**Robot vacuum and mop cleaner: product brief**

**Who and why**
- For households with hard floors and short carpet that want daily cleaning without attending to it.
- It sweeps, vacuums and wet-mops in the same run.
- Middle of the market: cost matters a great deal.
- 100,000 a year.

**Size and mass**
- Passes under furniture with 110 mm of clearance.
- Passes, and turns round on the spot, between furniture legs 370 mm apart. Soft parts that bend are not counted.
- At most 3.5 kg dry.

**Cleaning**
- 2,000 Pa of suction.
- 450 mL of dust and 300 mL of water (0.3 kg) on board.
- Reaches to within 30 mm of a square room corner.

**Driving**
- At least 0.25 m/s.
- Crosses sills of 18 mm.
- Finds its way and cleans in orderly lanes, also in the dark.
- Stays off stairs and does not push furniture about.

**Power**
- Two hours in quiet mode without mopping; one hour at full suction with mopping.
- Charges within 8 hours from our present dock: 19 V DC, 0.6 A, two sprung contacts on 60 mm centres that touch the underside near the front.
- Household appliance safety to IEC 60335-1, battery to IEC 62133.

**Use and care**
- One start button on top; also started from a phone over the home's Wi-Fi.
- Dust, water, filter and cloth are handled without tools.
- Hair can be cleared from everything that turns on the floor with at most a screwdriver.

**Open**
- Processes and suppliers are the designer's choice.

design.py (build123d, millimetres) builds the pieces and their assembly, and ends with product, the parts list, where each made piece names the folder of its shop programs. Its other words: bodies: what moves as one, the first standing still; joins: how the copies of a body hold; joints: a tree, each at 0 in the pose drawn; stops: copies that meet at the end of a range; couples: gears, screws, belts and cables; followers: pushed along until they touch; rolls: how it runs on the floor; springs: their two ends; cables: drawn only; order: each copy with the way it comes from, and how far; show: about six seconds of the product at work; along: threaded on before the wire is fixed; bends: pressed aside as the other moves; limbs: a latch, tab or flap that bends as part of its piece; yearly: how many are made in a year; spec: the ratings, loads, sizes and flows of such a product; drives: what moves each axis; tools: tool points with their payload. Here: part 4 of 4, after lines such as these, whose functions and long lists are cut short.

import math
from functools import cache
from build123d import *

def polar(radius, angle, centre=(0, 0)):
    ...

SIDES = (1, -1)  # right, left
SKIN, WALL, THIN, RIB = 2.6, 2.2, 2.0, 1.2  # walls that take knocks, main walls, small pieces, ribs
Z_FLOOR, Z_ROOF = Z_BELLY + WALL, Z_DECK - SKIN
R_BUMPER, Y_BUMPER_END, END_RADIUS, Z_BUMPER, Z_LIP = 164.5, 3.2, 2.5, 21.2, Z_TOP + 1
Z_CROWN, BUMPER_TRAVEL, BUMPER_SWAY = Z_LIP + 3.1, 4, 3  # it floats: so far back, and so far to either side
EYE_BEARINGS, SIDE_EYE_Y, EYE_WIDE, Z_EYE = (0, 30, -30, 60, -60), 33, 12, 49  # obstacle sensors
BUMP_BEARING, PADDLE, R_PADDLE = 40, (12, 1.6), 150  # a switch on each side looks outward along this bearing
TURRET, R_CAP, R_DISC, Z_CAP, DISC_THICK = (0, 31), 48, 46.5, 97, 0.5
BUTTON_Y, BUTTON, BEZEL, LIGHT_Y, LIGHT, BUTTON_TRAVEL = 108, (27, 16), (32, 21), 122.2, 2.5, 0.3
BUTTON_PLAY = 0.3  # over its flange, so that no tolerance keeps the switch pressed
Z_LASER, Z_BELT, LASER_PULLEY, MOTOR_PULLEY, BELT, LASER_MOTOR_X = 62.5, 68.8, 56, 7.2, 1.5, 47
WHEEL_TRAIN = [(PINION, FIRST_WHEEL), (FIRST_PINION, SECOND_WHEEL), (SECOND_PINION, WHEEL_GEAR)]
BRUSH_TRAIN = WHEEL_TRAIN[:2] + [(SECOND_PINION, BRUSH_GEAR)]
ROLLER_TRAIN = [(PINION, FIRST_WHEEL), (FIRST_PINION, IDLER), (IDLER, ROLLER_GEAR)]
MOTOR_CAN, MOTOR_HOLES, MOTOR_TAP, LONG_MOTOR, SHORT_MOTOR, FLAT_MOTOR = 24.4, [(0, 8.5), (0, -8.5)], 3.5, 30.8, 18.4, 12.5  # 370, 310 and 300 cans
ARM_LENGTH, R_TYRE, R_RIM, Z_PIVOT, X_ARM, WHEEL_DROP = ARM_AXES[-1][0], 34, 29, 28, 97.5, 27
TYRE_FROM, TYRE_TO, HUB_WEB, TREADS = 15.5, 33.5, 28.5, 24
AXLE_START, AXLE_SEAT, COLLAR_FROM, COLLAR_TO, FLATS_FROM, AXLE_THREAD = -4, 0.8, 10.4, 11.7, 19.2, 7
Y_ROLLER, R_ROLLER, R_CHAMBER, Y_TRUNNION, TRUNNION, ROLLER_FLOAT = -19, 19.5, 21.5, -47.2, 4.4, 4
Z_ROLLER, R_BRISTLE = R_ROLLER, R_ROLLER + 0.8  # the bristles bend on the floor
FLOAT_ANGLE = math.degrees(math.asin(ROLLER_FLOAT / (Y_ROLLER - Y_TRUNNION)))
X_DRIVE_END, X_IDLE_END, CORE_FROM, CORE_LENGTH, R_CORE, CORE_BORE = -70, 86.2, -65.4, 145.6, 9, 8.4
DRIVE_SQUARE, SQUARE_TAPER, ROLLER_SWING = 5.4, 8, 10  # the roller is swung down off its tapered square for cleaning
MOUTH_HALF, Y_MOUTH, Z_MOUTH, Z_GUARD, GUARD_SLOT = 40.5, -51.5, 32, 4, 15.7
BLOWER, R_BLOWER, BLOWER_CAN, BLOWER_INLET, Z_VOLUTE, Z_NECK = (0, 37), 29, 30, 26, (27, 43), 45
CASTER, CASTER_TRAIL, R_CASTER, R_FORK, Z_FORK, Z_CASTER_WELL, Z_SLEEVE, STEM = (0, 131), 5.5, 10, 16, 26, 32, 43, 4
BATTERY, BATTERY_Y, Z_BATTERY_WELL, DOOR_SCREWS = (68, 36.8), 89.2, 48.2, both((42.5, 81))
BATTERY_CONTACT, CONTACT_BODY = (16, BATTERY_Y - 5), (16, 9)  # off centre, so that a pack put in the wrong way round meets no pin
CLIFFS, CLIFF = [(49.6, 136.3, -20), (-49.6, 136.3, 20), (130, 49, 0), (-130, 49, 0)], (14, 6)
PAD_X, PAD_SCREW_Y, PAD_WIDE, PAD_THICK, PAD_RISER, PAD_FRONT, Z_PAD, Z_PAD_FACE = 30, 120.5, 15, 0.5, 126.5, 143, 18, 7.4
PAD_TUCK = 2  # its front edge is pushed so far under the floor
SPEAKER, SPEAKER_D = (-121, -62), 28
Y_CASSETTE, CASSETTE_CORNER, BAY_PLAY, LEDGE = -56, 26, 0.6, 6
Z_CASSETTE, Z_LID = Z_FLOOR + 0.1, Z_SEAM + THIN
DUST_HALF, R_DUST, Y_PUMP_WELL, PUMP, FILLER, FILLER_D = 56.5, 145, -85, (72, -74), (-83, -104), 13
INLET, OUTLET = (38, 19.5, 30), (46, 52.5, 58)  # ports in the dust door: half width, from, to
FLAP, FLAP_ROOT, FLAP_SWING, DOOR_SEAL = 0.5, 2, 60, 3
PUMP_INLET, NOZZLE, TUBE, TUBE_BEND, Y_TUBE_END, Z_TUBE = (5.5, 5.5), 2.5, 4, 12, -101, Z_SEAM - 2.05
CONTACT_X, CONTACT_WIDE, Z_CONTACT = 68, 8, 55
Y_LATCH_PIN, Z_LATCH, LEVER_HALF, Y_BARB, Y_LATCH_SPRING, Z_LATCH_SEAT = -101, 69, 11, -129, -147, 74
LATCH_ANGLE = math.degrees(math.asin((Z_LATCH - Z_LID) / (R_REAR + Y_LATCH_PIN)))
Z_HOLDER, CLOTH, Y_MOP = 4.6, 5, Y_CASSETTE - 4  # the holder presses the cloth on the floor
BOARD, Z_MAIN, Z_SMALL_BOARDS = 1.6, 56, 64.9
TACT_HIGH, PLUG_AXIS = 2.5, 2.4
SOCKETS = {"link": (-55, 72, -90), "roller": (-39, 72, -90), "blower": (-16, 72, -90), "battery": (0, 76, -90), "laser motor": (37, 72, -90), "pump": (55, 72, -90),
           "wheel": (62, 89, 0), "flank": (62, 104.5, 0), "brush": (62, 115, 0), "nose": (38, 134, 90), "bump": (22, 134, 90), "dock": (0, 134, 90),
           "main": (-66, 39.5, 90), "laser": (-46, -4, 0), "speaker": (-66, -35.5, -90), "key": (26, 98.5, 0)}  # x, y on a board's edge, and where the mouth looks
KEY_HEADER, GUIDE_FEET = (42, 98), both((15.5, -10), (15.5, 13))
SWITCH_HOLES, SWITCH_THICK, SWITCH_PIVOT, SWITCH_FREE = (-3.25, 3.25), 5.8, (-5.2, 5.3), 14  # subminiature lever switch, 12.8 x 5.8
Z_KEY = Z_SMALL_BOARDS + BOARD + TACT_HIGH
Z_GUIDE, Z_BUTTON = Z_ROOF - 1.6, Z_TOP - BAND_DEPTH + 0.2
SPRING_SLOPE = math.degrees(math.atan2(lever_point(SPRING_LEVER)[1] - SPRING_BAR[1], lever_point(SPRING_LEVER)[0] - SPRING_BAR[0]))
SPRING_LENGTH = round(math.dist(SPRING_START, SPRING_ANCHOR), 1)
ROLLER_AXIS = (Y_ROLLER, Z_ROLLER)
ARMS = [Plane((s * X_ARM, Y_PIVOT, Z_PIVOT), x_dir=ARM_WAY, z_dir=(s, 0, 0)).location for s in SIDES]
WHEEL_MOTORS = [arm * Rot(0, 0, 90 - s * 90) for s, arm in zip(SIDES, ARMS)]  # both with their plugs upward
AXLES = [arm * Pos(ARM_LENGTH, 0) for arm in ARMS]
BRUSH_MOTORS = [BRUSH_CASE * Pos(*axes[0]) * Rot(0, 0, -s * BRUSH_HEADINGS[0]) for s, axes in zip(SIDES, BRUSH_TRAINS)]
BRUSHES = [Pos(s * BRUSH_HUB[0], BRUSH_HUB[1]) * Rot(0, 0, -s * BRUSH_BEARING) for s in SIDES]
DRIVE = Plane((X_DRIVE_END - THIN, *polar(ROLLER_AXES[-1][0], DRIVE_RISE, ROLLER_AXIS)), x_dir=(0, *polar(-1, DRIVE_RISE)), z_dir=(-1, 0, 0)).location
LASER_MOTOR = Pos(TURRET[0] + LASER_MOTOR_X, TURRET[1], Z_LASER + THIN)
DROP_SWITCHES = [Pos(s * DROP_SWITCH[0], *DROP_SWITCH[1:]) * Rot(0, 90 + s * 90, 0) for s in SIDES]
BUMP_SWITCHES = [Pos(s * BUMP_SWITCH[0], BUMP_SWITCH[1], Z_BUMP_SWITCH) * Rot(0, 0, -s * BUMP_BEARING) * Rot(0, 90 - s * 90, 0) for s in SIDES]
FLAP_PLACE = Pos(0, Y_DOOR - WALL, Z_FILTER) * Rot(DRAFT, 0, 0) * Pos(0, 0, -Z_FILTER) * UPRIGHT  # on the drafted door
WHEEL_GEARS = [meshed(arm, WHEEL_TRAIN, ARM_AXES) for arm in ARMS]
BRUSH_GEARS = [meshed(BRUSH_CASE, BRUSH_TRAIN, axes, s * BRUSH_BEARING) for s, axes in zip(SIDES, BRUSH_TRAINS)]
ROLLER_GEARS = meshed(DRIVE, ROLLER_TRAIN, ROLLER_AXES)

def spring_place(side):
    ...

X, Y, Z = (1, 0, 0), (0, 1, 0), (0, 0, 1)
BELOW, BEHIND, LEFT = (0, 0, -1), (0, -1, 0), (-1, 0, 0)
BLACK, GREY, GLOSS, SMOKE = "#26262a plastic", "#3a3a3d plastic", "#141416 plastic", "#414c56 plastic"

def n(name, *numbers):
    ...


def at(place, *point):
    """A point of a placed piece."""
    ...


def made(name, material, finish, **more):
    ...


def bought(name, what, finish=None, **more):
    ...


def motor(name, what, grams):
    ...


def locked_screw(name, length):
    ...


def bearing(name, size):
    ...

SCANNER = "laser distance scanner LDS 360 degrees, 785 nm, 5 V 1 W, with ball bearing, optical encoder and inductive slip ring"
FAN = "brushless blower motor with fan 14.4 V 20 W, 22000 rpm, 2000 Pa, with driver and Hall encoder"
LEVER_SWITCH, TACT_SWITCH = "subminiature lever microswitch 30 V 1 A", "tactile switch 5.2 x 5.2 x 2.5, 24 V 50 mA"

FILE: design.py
PIECES = {name: entry for group in (
    made("Chassis", "ABS", GREY), made("Upper shell", "ABS", GREY), made("Top plate", "ABS", GLOSS),
    made("Bumper", "ABS", GREY), made("Bumper strip", "ABS", BLACK), made("Window band", "PC", "#08080a plastic"), made("Side window", "PC", "#08080a plastic"),
    *(made(f"{side} bumper spring", "stainless spring steel 301", "stainless steel", flexible=True) for side in ("Right", "Left")),
    made("Turret cap", "PC-ABS", GLOSS), made("Cap disc", "aluminium 5052-H32", "#77787b anodised aluminium"),
    made("Button", "ABS", BLACK), made("Light guide", "PC", "#6a6a6e plastic"),
    made("Main board", "FR4", "green"), made("Navigation board", "FR4", "black"), made("Key board", "FR4", "black"),
    *(made(f"{side} {name}", material, BLACK) for side in ("Right", "Left") for name, material in (("wheel arm", "PA6-GF30"), ("wheel case", "ABS"), ("brush gear case", "acetal (POM)"))),
    made("Arm cover", "PA6-GF30", BLACK), made("Roller gear case", "PA6-GF30", BLACK), made("Wheel hub", "ABS", BLACK), made("Tyre", "TPE", "dark grey rubber"),
    made("Axle", "free-cutting steel 11SMnPb30", "blackened steel", threads=[{"male": False, "d": 3, "pitch": 0.5, "from": [0, 0, HUB_WEB], "to": [0, 0, HUB_WEB - AXLE_THREAD]}]),
    made("Wheel spring", "spring steel", "steel"),
    *(made(name, "acetal (POM)", "white plastic") for name in ("Motor pinion", "Second gear", "Idler gear", "Roller bush")),
    *(made(name, "PA6", "#e6dfc8 plastic") for name in ("First gear", "Wheel gear", "Brush gear", "Roller gear")),
    made("Caster fork", "acetal (POM)", BLACK), made("Caster wheel", "PA6", BLACK), made("Roller gear cover", "acetal (POM)", BLACK), made("Caster stem", "cold-heading steel C10C", "zinc steel"),
    made("Brush hub", "PP", BLACK), made("Felt washer", "felt", "grey felt"),
    *(made(name, "ABS", BLACK) for name in ("Roller housing", "Duct", "Duct lid", "Exhaust duct", "Exhaust channel", "Channel lid", "Battery door", "Bottom cover")),
    *(made(name, "ABS", "#707074 plastic") for name in ("Roller guard", "Roller core", "Roller drive cap", "Roller idle cap", "Latch", "Mop holder")),
    made("Roller blade", "TPE", "grey rubber"), made("Guard lip", "rubber EPDM", "black rubber"), made("Inlet flap", "rubber EPDM", "black rubber"),
    *(made(name, "foam", "black foam") for name in ("Mouth gasket", "Filter gasket", "Blower gasket", "Exhaust filter foam", "Filter sponge", "Battery pad", "Door seal")),
    made("Blower cup", "silicone", "grey rubber"), made("Fill plug", "silicone", "grey rubber"),
    made("Charging pad", "brass C260", "nickel"),
    *(made(name, "PC", SMOKE) for name in ("Cassette", "Cassette lid", "Dust door")),
    made("Latch spring", "stainless steel 304", "stainless steel"), made("Mop cloth", "fabric", "#b9c4cc fabric"),
    *(bought(f"{name} screw", "TAPPING 2.9x9.5") for name in ("Shell", "Cap", "Laser", "Duct")),
    *(bought(f"{name} screw", "TAPPING 2.2x9.5") for name in ("Strip", "Drive", "Cassette")), bought("Switch screw", "TAPPING 2.2x11"),
    *(bought(f"{name} screw", "TAPPING 2.2x6.5") for name in ("Spring", "Board", "Cover", "Pad", "Brush")),
    bought("Floor screw", "countersunk tapping screw ISO 7050 ST2.9x9.5", "zinc steel", material="steel", grams=0.45, threads=[{"male": True, "d": 2.9, "pitch": -1.1, "from": [0, 0, -1.4], "to": [0, 0, -9.5]}]),
    locked_screw("Motor screw", 5), locked_screw("Wheel screw", 8),
    bought("Gear pin", "ISO2338 2x14"), bought("Caster axle", "ISO2338 3x18"),
    bought("Roller pin", "half-length grooved pin ISO 8745 3x12", "steel", material="steel", grams=0.65),  # its grooves hold it in the cap; they are not drawn
    bought("Latch pin", "centre-grooved pin ISO 8742 2x28", "stainless steel", material="stainless steel", grams=0.7),  # its grooves hold it in the latch; they are not drawn
    bearing("Arm bearing", 685), bearing("Cover bearing", 686), bearing("Roller bearing", 688),
    motor("Wheel motor", "brushed DC motor 370, 12 V 3 W, 4800 rpm, with knurled shaft, Hall encoder and suppression capacitors", 66),
    motor("Roller motor", "brushed DC motor 370, 12 V 8 W, 8000 rpm, with knurled shaft and suppression capacitors", 58),
    motor("Brush motor", "brushed DC motor 310, 12 V 1 W, 6400 rpm, with knurled shaft and suppression capacitors", 30),
    motor("Laser motor", "brushed DC motor 300 with pulley, 5 V 0.3 W, 2100 rpm, with suppression capacitors", 22),
    bought("Laser scanner base", SCANNER, BLACK, material="PC", grams=75), bought("Laser scanner head", SCANNER, BLACK, material="PC", grams=80),
    bought("Laser belt", "round belt 65 outside x 1.5", "black rubber", material="rubber NBR", grams=0.5),
    bought("Blower", FAN, BLACK, material="PBT-GF30", grams=95), bought("Blower impeller", FAN, "white plastic", material="PBT-GF30", grams=25),
    bought("Battery", "lithium-ion battery pack 4 x 18650, 14.4 V 3.5 Ah, 10 A, with protection board and thermistor", "#2a62c8 plastic", material="PVC", grams=204),
    bought("Lever switch", LEVER_SWITCH, BLACK, material="PBT-GF30", grams=0.7), bought("Switch lever", LEVER_SWITCH, "stainless steel", material="stainless steel", grams=0.1),
    bought("Start switch", TACT_SWITCH, "stainless steel", material="PA6", grams=0.1), bought("Start switch plunger", TACT_SWITCH, BLACK, material="PA6", grams=0.02),
    bought("Cliff sensor", "infrared reflective cliff sensor module 3.3 V", "#201418 plastic", material="PC", grams=2),
    bought("Obstacle sensor", "infrared proximity sensor and dock receiver module 3.3 V, I2C", "#201418 plastic", material="PC", grams=2.5),
    bought("Speaker", "loudspeaker 28 mm, 8 ohm 1 W", BLACK, material="ABS", grams=7),
    bought("Radio module", "Wi-Fi module 2.4 GHz, 3.3 V, with antenna, 16.6 x 13.2 x 2.4", "stainless steel", material="FR4", grams=1),
    bought("Bay contact", "spring pin connector, 2 poles, 1 A, 2 mm travel", BLACK, material="PA6", grams=0.8), bought("Cassette contact", "contact pad connector, 2 poles, 1 A", BLACK, material="PA6", grams=0.8),
    bought("Battery contact", "spring pin battery connector, 3 poles, 10 A, 2 mm travel", BLACK, material="PA6", grams=2),
    bought("Suction tube", "EPDM tube 2 x 4, 97 long", "black rubber", material="rubber EPDM", grams=1.1, tube=TUBE),
    bought("Mop sleeve", "silicone tube 5 x 9, 6 long", "white rubber", material="silicone", grams=0.3),
    bought("Water pump", "micro diaphragm water pump 5 V 0.6 W, with check valves and anti-siphon valve opening at 3 kPa", "white plastic", material="ABS", grams=16),
    bought("Filter", "pleated HEPA filter 100 x 50 x 10 in a soft frame with pull tab", "white", material="TPE", grams=13),
    bought("Bristle tuft", "nylon bristle tuft 70 long", "black plastic", material="PA6", grams=0.6, flexible=True),
    bought("Bristle strip", "nylon strip brush on a T-spine", "black plastic", material="PA6", grams=3, flexible=True),
    bought("Hook tape", "hook and loop tape 25 x 70, self-adhesive", "white fabric", material="fabric", grams=0.8),
    bought("Front hook tape", "hook and loop tape 10 x 140, self-adhesive", "white fabric", material="fabric", grams=0.6),
) for name, entry in group.items()}

BODIES, JOINTS, JOINS, COUPLES, STOPS, DRIVES, FOLLOWERS, SPRINGS = {"frame": ["Chassis-1"]}, [], [], [], [], [], [], []


def link(name, copies, on, place, axis, kind="hinge", **more):
    """A moving body, and the joint of the same name that carries it."""
    BODIES[name] = copies
    JOINTS.append({"name": name, "type": kind, "on": on, "moves": name, "at": list(place), "axis": list(axis), **more})


def join(how, host, copies):
    JOINS.extend([copy, host, how] for copy in copies)


def gear_train(output, on, k, places, train, axis, rotor, second, last):
    """The two idlers and the motor's rotor that follow an output."""
    stages = [(output, last), (f"{output} second gear", second), (f"{output} first gear", f"First gear-{k}"), (f"{output} rotor", f"Motor pinion-{k}")]
    for (drive, wheel), (name, gear), place, (driver, driven) in zip(stages, stages[1:], places[2::-1], train[::-1]):
        link(name, [gear] + [rotor] * name.endswith("rotor"), on, at(place), axis)
        COUPLES.append({"follows": name, "drive": drive, "ratio": -driven[1] / driver[1], "between": [gear, wheel]})
    join("press", rotor, [f"Motor pinion-{k}"])


def lever_switch(name, k, place, pressed_by):
    link(name, [f"Switch lever-{k}"], "frame", at(place, *SWITCH_PIVOT, 0), Plane(place).z_dir, range=[-SWITCH_FREE, 0])
    FOLLOWERS.append({"joint": name, "between": [f"Switch lever-{k}", pressed_by], "toward": 1})


# The joint is the bumper's stroke from ahead; its sway to the sides in the vee slots has no joint of its own
link("bumper", ["Bumper-1", "Window band-1", "Bumper strip-1", *n("Side window", 1, 2), *n("Strip screw", *range(1, 7))], "frame", (0, R_BUMPER, Z_BUMPER), BEHIND, "slide", range=[0, BUMPER_TRAVEL])
STOPS += [{"joint": "bumper", "at": end, "between": ["Bumper strip-1", "Chassis-1"]} for end in (0, BUMPER_TRAVEL)]
join("glue", "Bumper-1", ["Window band-1", *n("Side window", 1, 2)])

for k, s, side in ((1, 1, "right"), (2, -1, "left")):
    arm, case, wheel, brush = f"{side.title()} wheel arm-1", f"{side.title()} wheel case-1", f"{side} wheel", f"{side} brush"
    link(f"{side} arm", [arm, *n("Gear pin", 2 * k - 1, 2 * k), *n("Motor screw", 2 * k - 1, 2 * k), *n("Cover screw", *range(3 * k - 2, 3 * k + 1)),
                         *(f"{name}-{k}" for name in ("Arm cover", "Wheel motor", "Arm bearing outer ring", "Cover bearing outer ring"))],
         "frame", at(ARMS[k - 1]), X, range=[0, WHEEL_DROP], lifted=True)
    STOPS += [{"joint": f"{side} arm", "at": end, "between": [arm, case]} for end in (0, WHEEL_DROP)]
    SPRINGS.append({"copy": f"Wheel spring-{k}", "from": [f"{side} arm", at(spring_place(s))], "to": ["frame", at(spring_place(s), 0, 0, SPRING_LENGTH)]})
    link(wheel, [f"{name}-{k}" for name in ("Axle", "Wheel gear", "Wheel hub", "Tyre", "Wheel screw", "Arm bearing inner ring", "Cover bearing inner ring")],
         f"{side} arm", at(AXLES[k - 1], 0, 0, (TYRE_FROM + TYRE_TO) / 2), LEFT)
    gear_train(wheel, f"{side} arm", k, WHEEL_GEARS[k - 1], WHEEL_TRAIN, LEFT, f"Wheel motor rotor-{k}", f"Second gear-{k}", f"Wheel gear-{k}")
    DRIVES.append({"joint": wheel, "by": [f"Wheel motor-{k}", f"Wheel motor rotor-{k}"], "rated": 0.25, "peak": 0.7, "speed": 505})
    join("press", arm, [*n("Gear pin", 2 * k - 1, 2 * k), f"Arm bearing outer ring-{k}"])
    join("press", f"Arm cover-{k}", [f"Cover bearing outer ring-{k}"])
    join("press", f"Axle-{k}", [f"Wheel gear-{k}", f"Arm bearing inner ring-{k}", f"Cover bearing inner ring-{k}"])
    join("overmould", f"Wheel hub-{k}", [f"Tyre-{k}"])
    tufts = n("Bristle tuft", 2 * k - 1, 2 * k)
    link(brush, [f"Brush gear-{k}", f"Brush hub-{k}", f"Brush screw-{k}", *tufts], "frame", at(BRUSHES[k - 1], 0, 0, Z_FLOOR), (0, 0, s))
    gear_train(brush, "frame", k + 2, BRUSH_GEARS[k - 1], BRUSH_TRAIN, (0, 0, s), f"Brush motor rotor-{k}", f"Second gear-{k + 2}", f"Brush gear-{k}")
    DRIVES.append({"joint": brush, "by": [f"Brush motor-{k}", f"Brush motor rotor-{k}"], "rated": 0.04, "peak": 0.12, "speed": 900})
    JOINS += [[f"Brush hub-{k}", tuft, "overmould"] for tuft in tufts]
    lever_switch(f"{side} drop switch", k, DROP_SWITCHES[k - 1], arm)
    lever_switch(f"{side} bump switch", k + 2, BUMP_SWITCHES[k - 1], "Bumper-1")

link("caster", ["Caster fork-1", "Caster axle-1"], "frame", (*CASTER, Z_CASTER_WELL), Z)
link("caster wheel", ["Caster wheel-1"], "caster", (0, CASTER[1] - CASTER_TRAIL, R_CASTER), LEFT)
JOINS += [["Caster axle-1", "Caster fork-1", "press"], ["Caster stem-1", "Chassis-1", "snap"]]

link("roller float", ["Roller housing-1", "Roller guard-1", "Guard lip-1", "Mouth gasket-1", "Roller gear case-1", "Roller gear cover-1", "Roller motor-1", "Roller bush-1", "Roller bearing outer ring-1",
                      *n("Drive screw", 1, 2), *n("Gear pin", 9, 10), *n("Motor screw", 9, 10), *n("Cover screw", 7, 8, 9)], "frame", (0, Y_TRUNNION, Z_ROLLER), X, range=[0, FLOAT_ANGLE])
STOPS += [{"joint": "roller float", "at": 0, "between": ["Roller housing-1", "Chassis-1"]}, {"joint": "roller float", "at": FLOAT_ANGLE, "between": ["Roller housing-1", "Duct-1"]}]
link("roller", ["Roller gear-1", "Roller bearing inner ring-1", "Roller core-1", "Roller drive cap-1", "Roller idle cap-1", "Roller pin-1", *n("Roller blade", 1, 2), *n("Bristle strip", 1, 2)],
     "roller float", (0, *ROLLER_AXIS), LEFT)
gear_train("roller", "roller float", 5, ROLLER_GEARS, ROLLER_TRAIN, LEFT, "Roller motor rotor-1", "Idler gear-1", "Roller gear-1")
DRIVES.append({"joint": "roller", "by": ["Roller motor-1", "Roller motor rotor-1"], "rated": 0.05, "peak": 0.15, "speed": 7000})
join("press", "Roller gear case-1", [*n("Gear pin", 9, 10), "Roller bearing outer ring-1"])
join("glue", "Roller core-1", ["Roller drive cap-1", "Roller idle cap-1"])
JOINS += [["Roller bearing inner ring-1", "Roller gear-1", "press"], ["Roller pin-1", "Roller idle cap-1", "press"], ["Roller guard-1", "Roller housing-1", "snap"],
          ["Guard lip-1", "Roller guard-1", "glue"], ["Mouth gasket-1", "Roller housing-1", "glue"]]

link("laser", ["Laser scanner head-1"], "frame", (*TURRET, Z_BELT), Z)
link("laser rotor", ["Laser motor rotor-1"], "frame", at(LASER_MOTOR), Z)
COUPLES.append({"follows": "laser rotor", "drive": "laser", "between": ["Laser motor rotor-1", "Laser scanner head-1"], "belt": "Laser belt-1"})
link("fan", ["Blower impeller-1"], "frame", (*BLOWER, Z_VOLUTE[0]), Z)
DRIVES += [{"joint": "laser", "by": ["Laser motor-1", "Laser motor rotor-1"], "rated": 0.005, "peak": 0.015, "speed": 1800},
           {"joint": "fan", "by": ["Blower-1", "Blower impeller-1"], "rated": 0.006, "peak": 0.015, "speed": 132000}]

link("button", ["Button-1"], "frame", (0, BUTTON_Y, Z_BUTTON), BELOW, "slide", range=[-BUTTON_PLAY, BUTTON_TRAVEL], holds_by="hand")
link("plunger", ["Start switch plunger-1"], "frame", (0, BUTTON_Y, Z_KEY), BELOW, "slide", range=[0, BUTTON_TRAVEL])
FOLLOWERS.append({"joint": "plunger", "between": ["Start switch plunger-1", "Button-1"], "toward": -1})
STOPS += [{"joint": "button", "at": -BUTTON_PLAY, "between": ["Button-1", "Light guide-1"]}, {"joint": "plunger", "at": BUTTON_TRAVEL, "between": ["Start switch plunger-1", "Start switch-1"]}]
# The welded lids have energy directors that melt away; they are not drawn
JOINS += [["Start switch-1", "Key board-1", "solder"], ["Radio module-1", "Navigation board-1", "solder"], ["Top plate-1", "Upper shell-1", "snap"], ["Cap disc-1", "Turret cap-1", "glue"],
          ["Duct lid-1", "Duct-1", "weld"], ["Channel lid-1", "Exhaust channel-1", "weld"], ["Filter gasket-1", "Duct-1", "glue"], ["Blower gasket-1", "Blower-1", "glue"], ["Blower-1", "Blower cup-1", "press"],
          ["Battery pad-1", "Battery door-1", "glue"]]
join("glue", "Chassis-1", [*n("Cliff sensor", 1, 2, 3, 4), "Speaker-1", "Battery contact-1"])
join("press", "Chassis-1", [*n("Gear pin", 5, 6, 7, 8), "Blower cup-1"])

HOOK_TAPES = [*n("Hook tape", 1, 2), "Front hook tape-1"]
link("cassette", ["Cassette-1", "Cassette lid-1", "Dust door-1", "Fill plug-1", "Latch spring-1", "Filter-1", "Filter sponge-1", "Water pump-1", "Cassette contact-1", "Mop holder-1", "Mop cloth-1",
                  "Door seal-1", "Inlet flap-1", "Suction tube-1", *n("Mop sleeve", 1, 2, 3), *n("Cassette screw", 1, 2), *HOOK_TAPES],
     "frame", (0, Y_CASSETTE, Z_CASSETTE), BEHIND, "slide", range=[0, 110], comes_out=True, after={"latch": LATCH_ANGLE}, holds_by=["Latch-1", "Upper shell-1"])
link("latch", ["Latch-1", "Latch pin-1"], "cassette", (0, Y_LATCH_PIN, Z_LATCH), X, range=[0, LATCH_ANGLE])
STOPS += [{"joint": "latch", "at": end, "between": ["Latch-1", "Cassette lid-1"]} for end in (0, LATCH_ANGLE)]
SPRINGS.append({"copy": "Latch spring-1", "from": ["cassette", [0, Y_LATCH_SPRING, Z_LID]], "to": ["latch", [0, Y_LATCH_SPRING, Z_LATCH_SEAT]]})
JOINS += [["Fill plug-1", "Cassette lid-1", "press"], ["Latch pin-1", "Latch-1", "press"]]
join("glue", "Cassette-1", ["Water pump-1", "Suction tube-1"])  # the pump's outlet and its tube are bedded in sealant
JOINS += [pair for sleeve in n("Mop sleeve", 1, 2, 3) for pair in ([sleeve, "Cassette-1", "press"], ["Mop holder-1", sleeve, "press"])]
join("glue", "Mop holder-1", HOOK_TAPES)
join("sew", "Mop cloth-1", HOOK_TAPES)
JOINS += [["Cassette lid-1", "Cassette-1", "weld"], ["Dust door-1", "Cassette-1", "snap"], ["Filter-1", "Dust door-1", "press"], ["Filter sponge-1", "Filter-1", "glue"], ["Suction tube-1", "Water pump-1", "press"]]
join("glue", "Dust door-1", ["Door seal-1", "Inlet flap-1"])
Z_FLAP = INLET[2] + FLAP_ROOT
LIMBS = [{"name": "flap", "of": "Inlet flap-1", "box": [[-50, 0, -1], [50, Z_FLAP, 1]], "at": at(FLAP_PLACE, 0, Z_FLAP, FLAP / 2), "axis": list(LEFT), "range": [0, FLAP_SWING]}]


def step(copies, way=None, travel=20, **more):
    return {"put": [copies] if isinstance(copies, str) else copies, **({"from": list(way), "travel": travel} if way else {}), **more}


def group(name, *steps):
    return {"group": name, "steps": list(steps)}


def rings(name, k):
    return [f"{name} inner ring-{k}", f"{name} outer ring-{k}"]


def motor_steps(name, copy, k, out):
    """A motor onto its case: from behind, then screws and pinion from the gears' side."""
    return [step([f"{name}-{copy}", f"{name} rotor-{copy}"], [-v for v in out], 25), step(n("Motor screw", 2 * k - 1, 2 * k), out), step(f"Motor pinion-{k}", out)]


def wheel_steps(k, s, side):
    out = (s, 0, 0)
    return [group(f"{side} axle", step(f"Axle-{k}"), step(f"Wheel gear-{k}", (-s, 0, 0))),
            group(f"{side} cover", step(f"Arm cover-{k}"), step(rings("Cover bearing", k), (-s, 0, 0))),
            group(f"{side} wheel", step(f"Wheel hub-{k}"), step(f"Tyre-{k}", out)),
            group(f"{side} case", step(f"{side.title()} wheel case-1"), step([f"Lever switch-{k}", f"Switch lever-{k}"], BELOW, 60), step(n("Switch screw", 2 * k - 1, 2 * k), BELOW, 60)),
            group(f"{side} wheel module", step(f"{side.title()} wheel arm-1"), *motor_steps("Wheel motor", k, k, out), step(n("Gear pin", 2 * k - 1, 2 * k), out), step(rings("Arm bearing", k), out),
                  step(f"@{side} axle", out), step(f"First gear-{k}", out), step(f"Second gear-{k}", out), step(f"@{side} cover", out, 25), step(n("Cover screw", *range(3 * k - 2, 3 * k + 1)), out),
                  step(f"@{side} wheel", out), step(f"Wheel screw-{k}", out)),
            step(f"@{side} wheel module", Z, 70), step(f"@{side} case", Z, 70), step(n("Floor screw", k, k + 2, k + 4), BELOW),
            step(f"Wheel spring-{k}", turn={"at": at(spring_place(s), 0, 0, 8), "axis": list(LEFT), "angle": 5}, path=[[0, *(round(v, 1) for v in polar(-85, SPRING_SLOPE - 5))]])]


def brush_drive_steps(k, side):
    return [step(n("Gear pin", 2 * k + 3, 2 * k + 4), Z, 55), step(f"Second gear-{k + 2}", Z, 55), step(f"First gear-{k + 2}", Z, 55), step(f"Brush gear-{k}", Z, 60),
            group(f"{side} brush drive", step(f"{side.title()} brush gear case-1"), *motor_steps("Brush motor", k, k + 2, BELOW)),
            step(f"@{side} brush drive", Z, 55), step(n("Floor screw", k + 6, k + 8, k + 10), BELOW)]


def brush_steps(k, side):
    return [group(f"{side} brush", step(n("Bristle tuft", 2 * k - 1, 2 * k)), step(f"Brush hub-{k}", Z)), step(f"Felt washer-{k}", BELOW), step(f"@{side} brush", BELOW), step(f"Brush screw-{k}", BELOW)]


ORDER = [
    step("Chassis-1"), step([*n("Cliff sensor", 1, 2, 3, 4), "Speaker-1"], Z, 55), step("Battery contact-1", BELOW, 50),
    step(n("Charging pad", 1, 2), path=[[0, -PAD_TUCK, 0], [0, 0, 60]]), step(n("Pad screw", 1, 2), Z, 55),
    group("caster", step("Caster fork-1"), step("Caster stem-1", BELOW, 40), step("Caster wheel-1", BELOW), step("Caster axle-1", X, 32)),
    step("@caster", BELOW, 50),
    *brush_drive_steps(1, "right"), *brush_drive_steps(2, "left"), *wheel_steps(1, 1, "right"), *wheel_steps(2, -1, "left"),
    group("roller drive", step("Roller gear case-1"), *motor_steps("Roller motor", 1, 5, LEFT), step(n("Gear pin", 9, 10), LEFT), step(rings("Roller bearing", 1), LEFT), step("Roller gear-1", LEFT, 30),
          step("First gear-5", LEFT), step("Idler gear-1", LEFT), step("Roller gear cover-1", LEFT), step(n("Cover screw", 7, 8, 9), LEFT)),
    group("roller module", step("Roller housing-1"), step("@roller drive", LEFT, 40), step(n("Drive screw", 1, 2), LEFT), step("Mouth gasket-1", BEHIND)),
    step("@roller module", Z, 75), step("Blower cup-1", Z, 55), step(["Blower-1", "Blower impeller-1"], Z, 55), step("Blower gasket-1", Z, 55),
    group("exhaust", step("Exhaust duct-1"), step("Exhaust filter foam-1", BELOW, 35)), step("@exhaust", Z, 55), step(n("Floor screw", 13, 14), BELOW),
    group("duct", step("Duct-1"), step("Duct lid-1", Z), step("Filter gasket-1", BEHIND)),
    group("channel", step("Exhaust channel-1"), step("Channel lid-1", Z)),
    step("@duct", Z, 50), step("@channel", Z, 50), step(n("Duct screw", 1, 2, 3, 4), Z),
    step(["Right bumper spring-1", "Left bumper spring-1", "Bay contact-1", *n("Obstacle sensor", *range(1, 8))], Z), step(n("Spring screw", 1, 2), Z),
    step("Main board-1", Z), step(n("Board screw", 1, 2, 3, 4), Z),
    group("filter", step("Filter-1"), step("Filter sponge-1", BELOW)),
    group("mop", step("Mop holder-1"), step(HOOK_TAPES, BELOW), step("Mop cloth-1", BELOW)),
    group("dust door", step("Dust door-1"), step("Door seal-1", BEHIND, 60), step("Inlet flap-1", BEHIND, 60), step("@filter", BELOW, 40)),
    group("cassette", step("Cassette-1"), step(["Water pump-1", "Cassette contact-1"], Z, 55), step("Suction tube-1", Z, 55),
          step(n("Mop sleeve", 1, 2, 3), BELOW), step("Cassette lid-1", Z), step(n("Cassette screw", 1, 2), Z, 25),
          step("@dust door", Y, 60), step(["Fill plug-1", "Latch spring-1"], Z), step("Latch-1", Z), step("Latch pin-1", X, 32), step("@mop", BELOW)),
    step("@cassette", BEHIND, 115),
    group("laser", step(["Laser scanner base-1", "Laser scanner head-1"]), step(["Laser motor-1", "Laser motor rotor-1"], BELOW), step(n("Motor screw", 11, 12), Z), step("Laser belt-1", in_place="wound")),
    group("key board", step("Key board-1"), step(["Start switch-1", "Start switch plunger-1"], Z)),
    group("navigation board", step("Navigation board-1"), step("Radio module-1", Z)),
    group("top", step("Upper shell-1"), step("Turret cap-1", Z), step("Cap disc-1", Z), step(n("Cap screw", 1, 2, 3), BELOW), step("@laser", BELOW, 40), step(n("Laser screw", 1, 2, 3, 4), BELOW),
          step("Light guide-1", BELOW), step("Button-1", BELOW), step(["@key board"], BELOW), step("@navigation board", BELOW), step(n("Board screw", *range(5, 11)), BELOW),
          *(step([f"Lever switch-{k}", f"Switch lever-{k}"], BELOW) for k in (3, 4)), step(n("Switch screw", 5, 6, 7, 8), BELOW)),
    step("@top", Z, 40), step(n("Shell screw", *range(1, 11)), BELOW, 65), step("Top plate-1", Z, 35),
    group("bumper", step("Bumper-1"), step("Window band-1", Y), step("Side window-1", X), step("Side window-2", LEFT)),
    step("@bumper", Y, 170), step("Bumper strip-1", BELOW), step(n("Strip screw", *range(1, 7)), BELOW),
    step("Bottom cover-1", BELOW), step(n("Floor screw", *range(17, 27)), BELOW),
    group("door", step("Battery door-1"), step("Battery pad-1", Z)), step("Battery-1", BELOW, 50), step("@door", BELOW), step(n("Floor screw", 15, 16), BELOW),
    *brush_steps(1, "right"), *brush_steps(2, "left"),
    group("roller", step("Roller core-1"), step([*n("Roller blade", 1, 2), *n("Bristle strip", 1, 2)], X, 150), step("Roller drive cap-1", LEFT), step("Roller idle cap-1", X),
          step("Roller pin-1", X), step("Roller bush-1", X)),
    step("@roller", turn={"at": [CORE_FROM - THIN, Y_ROLLER, Z_ROLLER - 7.5], "axis": list(Y), "angle": ROLLER_SWING}, path=[[6, 0, -1], [0, 0, -45]]),
    group("guard", step("Roller guard-1"), step("Guard lip-1", BELOW)), step("@guard", BELOW, 30),
]


def plug(name, aside=0, z=Z_MAIN):
    """A socket's mouth, and the way in which its lead leaves it."""
    x, y, heading = SOCKETS[name]
    return (*polar(aside, heading + 90, (x, y)), z + BOARD + PLUG_AXIS), (*polar(1, heading), 0)


def terminals(place, half, z, heading, y=0):
    """The end of a pair that forks to two tabs, at x = -half and half of a placed part."""
    return at(place, 0, y, z), heading, Plane(place).x_dir * 2 * half


def lead(d, cores, start, way, end, side=1, on="frame", to=None):
    """Wires side by side, from start to end, each a point and a direction; side -1 is its twin on the left."""
    points = [Vector(p) for p in (start[0], *way, end[0])]
    headings = [Vector(start[1]), *((b - a).normalized() + (c - b).normalized() for a, b, c in zip(points, points[1:], points[2:])), Vector(end[1])]
    bodies = [on] * (len(points) - 1) + [to or on]
    across, stations = Vector(X if abs(headings[0].X) < 0.7 else Y), []
    for body, point, heading in zip(bodies, points, (h.normalized() for h in headings)):
        across = (across - heading * across.dot(heading)).normalized()
        stations.append([body, point, heading, across * d])
    for fork in end[2:]:
        stations[-1][3] = fork * math.copysign(1, fork.dot(across))
    return [{"d": d, "finish": finish, "through": [[body, *([round(side * v.X, 2), round(v.Y, 2), round(v.Z, 2)] for v in (point + pitch * (k - (len(cores) - 1) / 2), heading))]
                                                   for body, point, heading, pitch in stations]} for k, finish in enumerate(cores)]


def into(plug_out):
    point, way = plug_out
    return point, [-v for v in way]


# Supply rails
#   VBAT  14.4 V, 3 A   7.2 A with every motor at its limit; the battery, through the main board's 10 A fuse and power switch; "battery" lead, with the pack's thermistor
#   DOCK  19 V, 0.6 A   the two charging pads, through a diode and a MAX1873 charger (16.8 V) that needs no controller, onto VBAT; "dock" wires
#   +5V   1.5 A         TPS5430 on VBAT: pump, laser motor, navigation board, which switches the scanner
#   +3V3  0.3 A         AMS1117 on +5V: controller, encoders, sensors; the navigation board has its own
# Drivers and inputs on the main board; PWM holds the 12 V motors to their voltage
#   wheel motors        a DRV8870 bridge each, 1.5 A; motor, Hall encoder and drop switch share a "wheel" plug
#   roller motor        low-side MOSFET and shunt on VBAT, 1.5 A; "roller" lead
#   side brush motors   a low-side MOSFET and shunt each on VBAT, 0.4 A; "brush" leads, the left one crossed so that the brushes sweep toward each other
#   blower              its own driver on VBAT, 1.4 A, with PWM in and speed out; "blower" lead
#   water pump          low-side MOSFET on +5V, 0.12 A; "pump" lead to the bay contact, and a lead in the cassette
#   laser motor         low-side MOSFET on +5V, 0.06 A; "laser motor" lead
#   cliff sensors, obstacle sensors (I2C, each with a data wire of its own): "flank" and "nose" plugs; bump switches: "bump" plugs
#   start button        "key" lead; it turns the robot on and off, and stops all drives, as a dropped wheel or a bump does
# Plugs: battery VH 3; roller XH 2; dock PH 3, blower PH 4, wheels PH 7, brushes PH 2; bump switches ZH 2; link GH 4, key GH 5, sensors GH 6, pump and laser motor GH 2.
# Like plugs have like pin-outs, on the left as on the right.
# The navigation board ("link" lead) reads the scanner ("laser" lead), drives the speaker ("speaker" lead) and carries the Wi-Fi module.
# Every lead from the upper shell to the chassis has a loop, so that it is plugged in with the shell held 80 up.
Z_EYE_LEAD = Z_EYE + 7
PAIR, THREE, SIGNAL = ([f"{colour} plastic" for colour in cores] for cores in (("red", "black"), ("red", "yellow", "black"), ("white", "blue")))

CABLES = [
    *lead(1.8, THREE, plug("battery", z=Z_MAIN + 2), [(0, 70, 60.5), (1, 64, 56), (8.5, 60, 54.2), (16, 66, 53.8)],
          ((BATTERY_CONTACT[0], BATTERY_CONTACT[1] - CONTACT_BODY[1] / 2, Z_BATTERY_WELL + 5.4), Y, Vector(X) * 5)),
    *lead(1.3, PAIR, plug("roller"), [(-36, 60.5, 55), (-39, 50.5, 45.5), (-34.5, 43, 43)], terminals(DRIVE, 9, -THIN - LONG_MOTOR - 3, (-0.3, -0.7, -0.65)), to="roller float"),
    *lead(1, PAIR + SIGNAL, plug("blower"), [(-19, 61.5, 53), (-22.5, 64.5, 33.5), (-16, 60.5, 24.5)], ((*polar(BLOWER_CAN / 2, 120, BLOWER), 24.6), (*polar(1, -60), 0))),
    *lead(1, PAIR, plug("laser motor"), [(36.5, 61.5, 57.5), (43, 52.5, 54), (54, 52, 51.5), (62, 59, 48.5), (59, 68, 45.5), (53, 62.5, 44), (51.5, 50.5, 45.5), (48, 42, 49)],
          terminals(LASER_MOTOR, 9, -THIN - FLAT_MOTOR - 1.5, BEHIND, 1)),
    *lead(1, PAIR, plug("pump"), [(62, 45.5, 65.5), (64.5, 12, 68), (56.5, -20, 61), (55, -44.5, 59)], ((CONTACT_X - 5.5, -51.6, 59), X)),
    *lead(0.9, PAIR + SIGNAL, plug("link"), [(-54, 62, 59), (-53.5, 51.5, 57), (-61, 45, 57), (-71, 48.5, 58.5), (-73, 58, 61.5), (-66.5, 65.5, 65), (-59, 61, 67.5), (-63.5, 50, 68.9)],
          into(plug("main", z=Z_SMALL_BOARDS))),
    *lead(1, THREE, ((-30.5, TURRET[1], Z_LASER - 1), LEFT), [(-40, 23, 58.5), (-36, 2.5, 65.5)], into(plug("laser", z=Z_SMALL_BOARDS))),
    *lead(1, PAIR, plug("speaker", z=Z_SMALL_BOARDS), [(-73.5, -46, 64.5), (-95, -49, 60), (-120, -50, 55), (-137, -61, 49), (-130, -75, 43), (-115, -72, 38), (-113, -62, 31)],
          ((SPEAKER[0] + 5, SPEAKER[1] + 1, Z_FLOOR + 7), BELOW)),
    *lead(0.8, THREE + SIGNAL, plug("key", z=Z_SMALL_BOARDS), [(37, 102, 69), (49, 112, 69), (63, 108, 69), (66.5, 94, 69), (56, 85, 69), (45, 90, 69)], ((*KEY_HEADER, Z_MAIN + BOARD + 4.3), BELOW)),
    *lead(0.7, PAIR + SIGNAL, plug("nose", -3), [(29, 142.5, 59.5), (9.5, 138, 57)], ((3, 146.8, Z_EYE_LEAD), Y), -1),
    *lead(1, PAIR, ((CONTACT_X - 3, -59.8, Z_CONTACT), BELOW), [(66, -62, 47.5)], ((67.3, -68.6, 45), BEHIND), on="cassette"),
]
for s, side in zip(SIDES, ("right", "left")):
    CABLES += [
        *lead(0.8, PAIR + THREE + SIGNAL[:1], plug("wheel", -2 * s), [(74.5, 78.5, 59), (68.5, 63, 53)], (at(WHEEL_MOTORS[0], 0, -10.3, -THIN - LONG_MOTOR - 3.9), BELOW), s, to=f"{side} arm"),
        *lead(0.9, SIGNAL, plug("wheel", 6 * s), [(76, 87, 62.5), (79, 50, 70), (90, 36, 68), (103, 27, 64.5)], terminals(DROP_SWITCHES[0] * Pos(-2.5, 0), 2.5, 0, Y, -4.6), s),
        *lead(1.1, PAIR, plug("brush"), [(68, 115.5, 57.5)], terminals(BRUSH_MOTORS[0], 9, -THIN - SHORT_MOTOR - 3, BELOW), s),
        *lead(0.9, SIGNAL, plug("bump"), [(23.5, 141.5, 63.5), (28.5, 137, 68.5), (34, 124.5, 69), (47, 121.5, 68), (58, 128, 67.5), (70, 124, 66), (69, 112, 65), (72, 101.5, 65), (78.5, 104, 65.4)],
              terminals(BUMP_SWITCHES[0] * Pos(-2.5, 0), 2.5, 0, (*polar(1, 90 - BUMP_BEARING), 0), -4.6), s),
        *lead(0.7, THREE + SIGNAL, plug("flank", s), [(84.5, 99.5, 57.5), (105, 84.5, 56), (112, 79, 56)], ((126.5, 75, Z_EYE_LEAD), (*polar(1, 30), 0)), s),
        *lead(0.7, PAIR + SIGNAL, ((133.4, 68.4, Z_EYE_LEAD), (*polar(1, -60), 0)), [(139, 53, 56)], ((144.2, SIDE_EYE_Y + 7.5, Z_EYE_LEAD), BEHIND), s),
        *lead(0.7, PAIR + SIGNAL, plug("nose", -2), [(44.5, 140.5, 59.5)], ((68, 132.8, Z_EYE_LEAD), (*polar(1, -30), 0)), s),
        *lead(0.9, THREE, plug("flank", -2.5 * s), [(85, 96, 51.5), (105, 85, 44.5), (116.5, 76.5, 41.5), (127, 59.5, 37)], ((*CLIFFS[2][:2], Z_FLOOR + 11), BELOW), s),
        *lead(0.9, THREE, plug("nose", 1), [(40.5, 143.5, 53.5), (48, 139, 36)], ((*CLIFFS[0][:2], Z_FLOOR + 11), BELOW), s),
        *lead(1.2, [PAIR[0] if s > 0 else PAIR[1]], plug("dock", -2), [(4.5, 143.5, 54.5), (13, 144.5, 43), (27, 132.5, 32)], ((PAD_X + 4, PAD_SCREW_Y + 2.5, Z_PAD + PAD_THICK), BELOW), s),
    ]

product = {
    "name": "Robot vacuum and mop cleaner",
    "yearly": 100000,
    "pieces": PIECES,
    "bodies": BODIES,
    "joins": JOINS,
    "joints": JOINTS,
    "stops": STOPS,
    "couples": COUPLES,
    "followers": FOLLOWERS,
    "springs": SPRINGS,
    "limbs": LIMBS,
    "bends": [[f"{side} bumper spring-1", piece] for side in ("Right", "Left") for piece in ("Bumper-1", "Window band-1")]
    + [[f"Bristle tuft-{k}", f"Tyre-{(k + 1) // 2}"] for k in range(1, 5)] + [["Mouth gasket-1", "Dust door-1"]],
    "drives": DRIVES,
    "rolls": {"along": list(Y), "wheels": [["right wheel", "Tyre-1"], ["left wheel", "Tyre-2"], ["caster wheel", "Caster wheel-1"]]},
    "tools": [{"on": "Cassette-1", "at": [0, -105, Z_CASSETTE + WALL], "payload_kg": 0.3}],
    "cables": CABLES,
    "order": ORDER,
    "show": [{"move": {"button": BUTTON_TRAVEL}, "seconds": 0.3}, {"move": {"button": 0, "flap": FLAP_SWING}, "seconds": 0.2},
             {"move": {"roll": 450, "right brush": 1800, "left brush": 1800, "roller": 3600, "laser": 2880, "fan": 7200}, "seconds": 3, "steady": True},
             {"move": {"bumper": BUMPER_TRAVEL}, "seconds": 0.3},
             {"move": {"bumper": 0, "roll": 300, "right brush": 2520, "left brush": 2520, "roller": 5040, "laser": 3960, "fan": 10080}, "seconds": 1.2},
             {"move": {"flap": 0, "latch": LATCH_ANGLE}, "seconds": 0.3}, {"move": {"cassette": 80}, "seconds": 1}],
    # 42 W is full suction with the mop, for 1.2 hours of the pack's 50 Wh. The 2 hours are in quiet mode, 18 W: blower at 60 % of its speed 4.5, roller 4, wheels 4, brushes 1.5, boards and scanner 4.
    "spec": {"size": [330, 327, Z_CAP], "grams": 3100, "volts": 14.4, "watts": 42, "run_hours": 2,
             "flows": [{"of": "air", "bar": 0.02, "in": [0, Y_MOUTH + 6, sum(INLET[1:]) / 2], "out": [0, Y_CASSETTE - 25, sum(INLET[1:]) / 2], "open": {"flap": FLAP_SWING}, "bore": 8},
                       {"of": "water", "bar": 0.1, "in": [*PUMP, Z_CASSETTE], "out": [0, PUMP[1], Z_HOLDER + 1], "bore": 1.5}]},
}
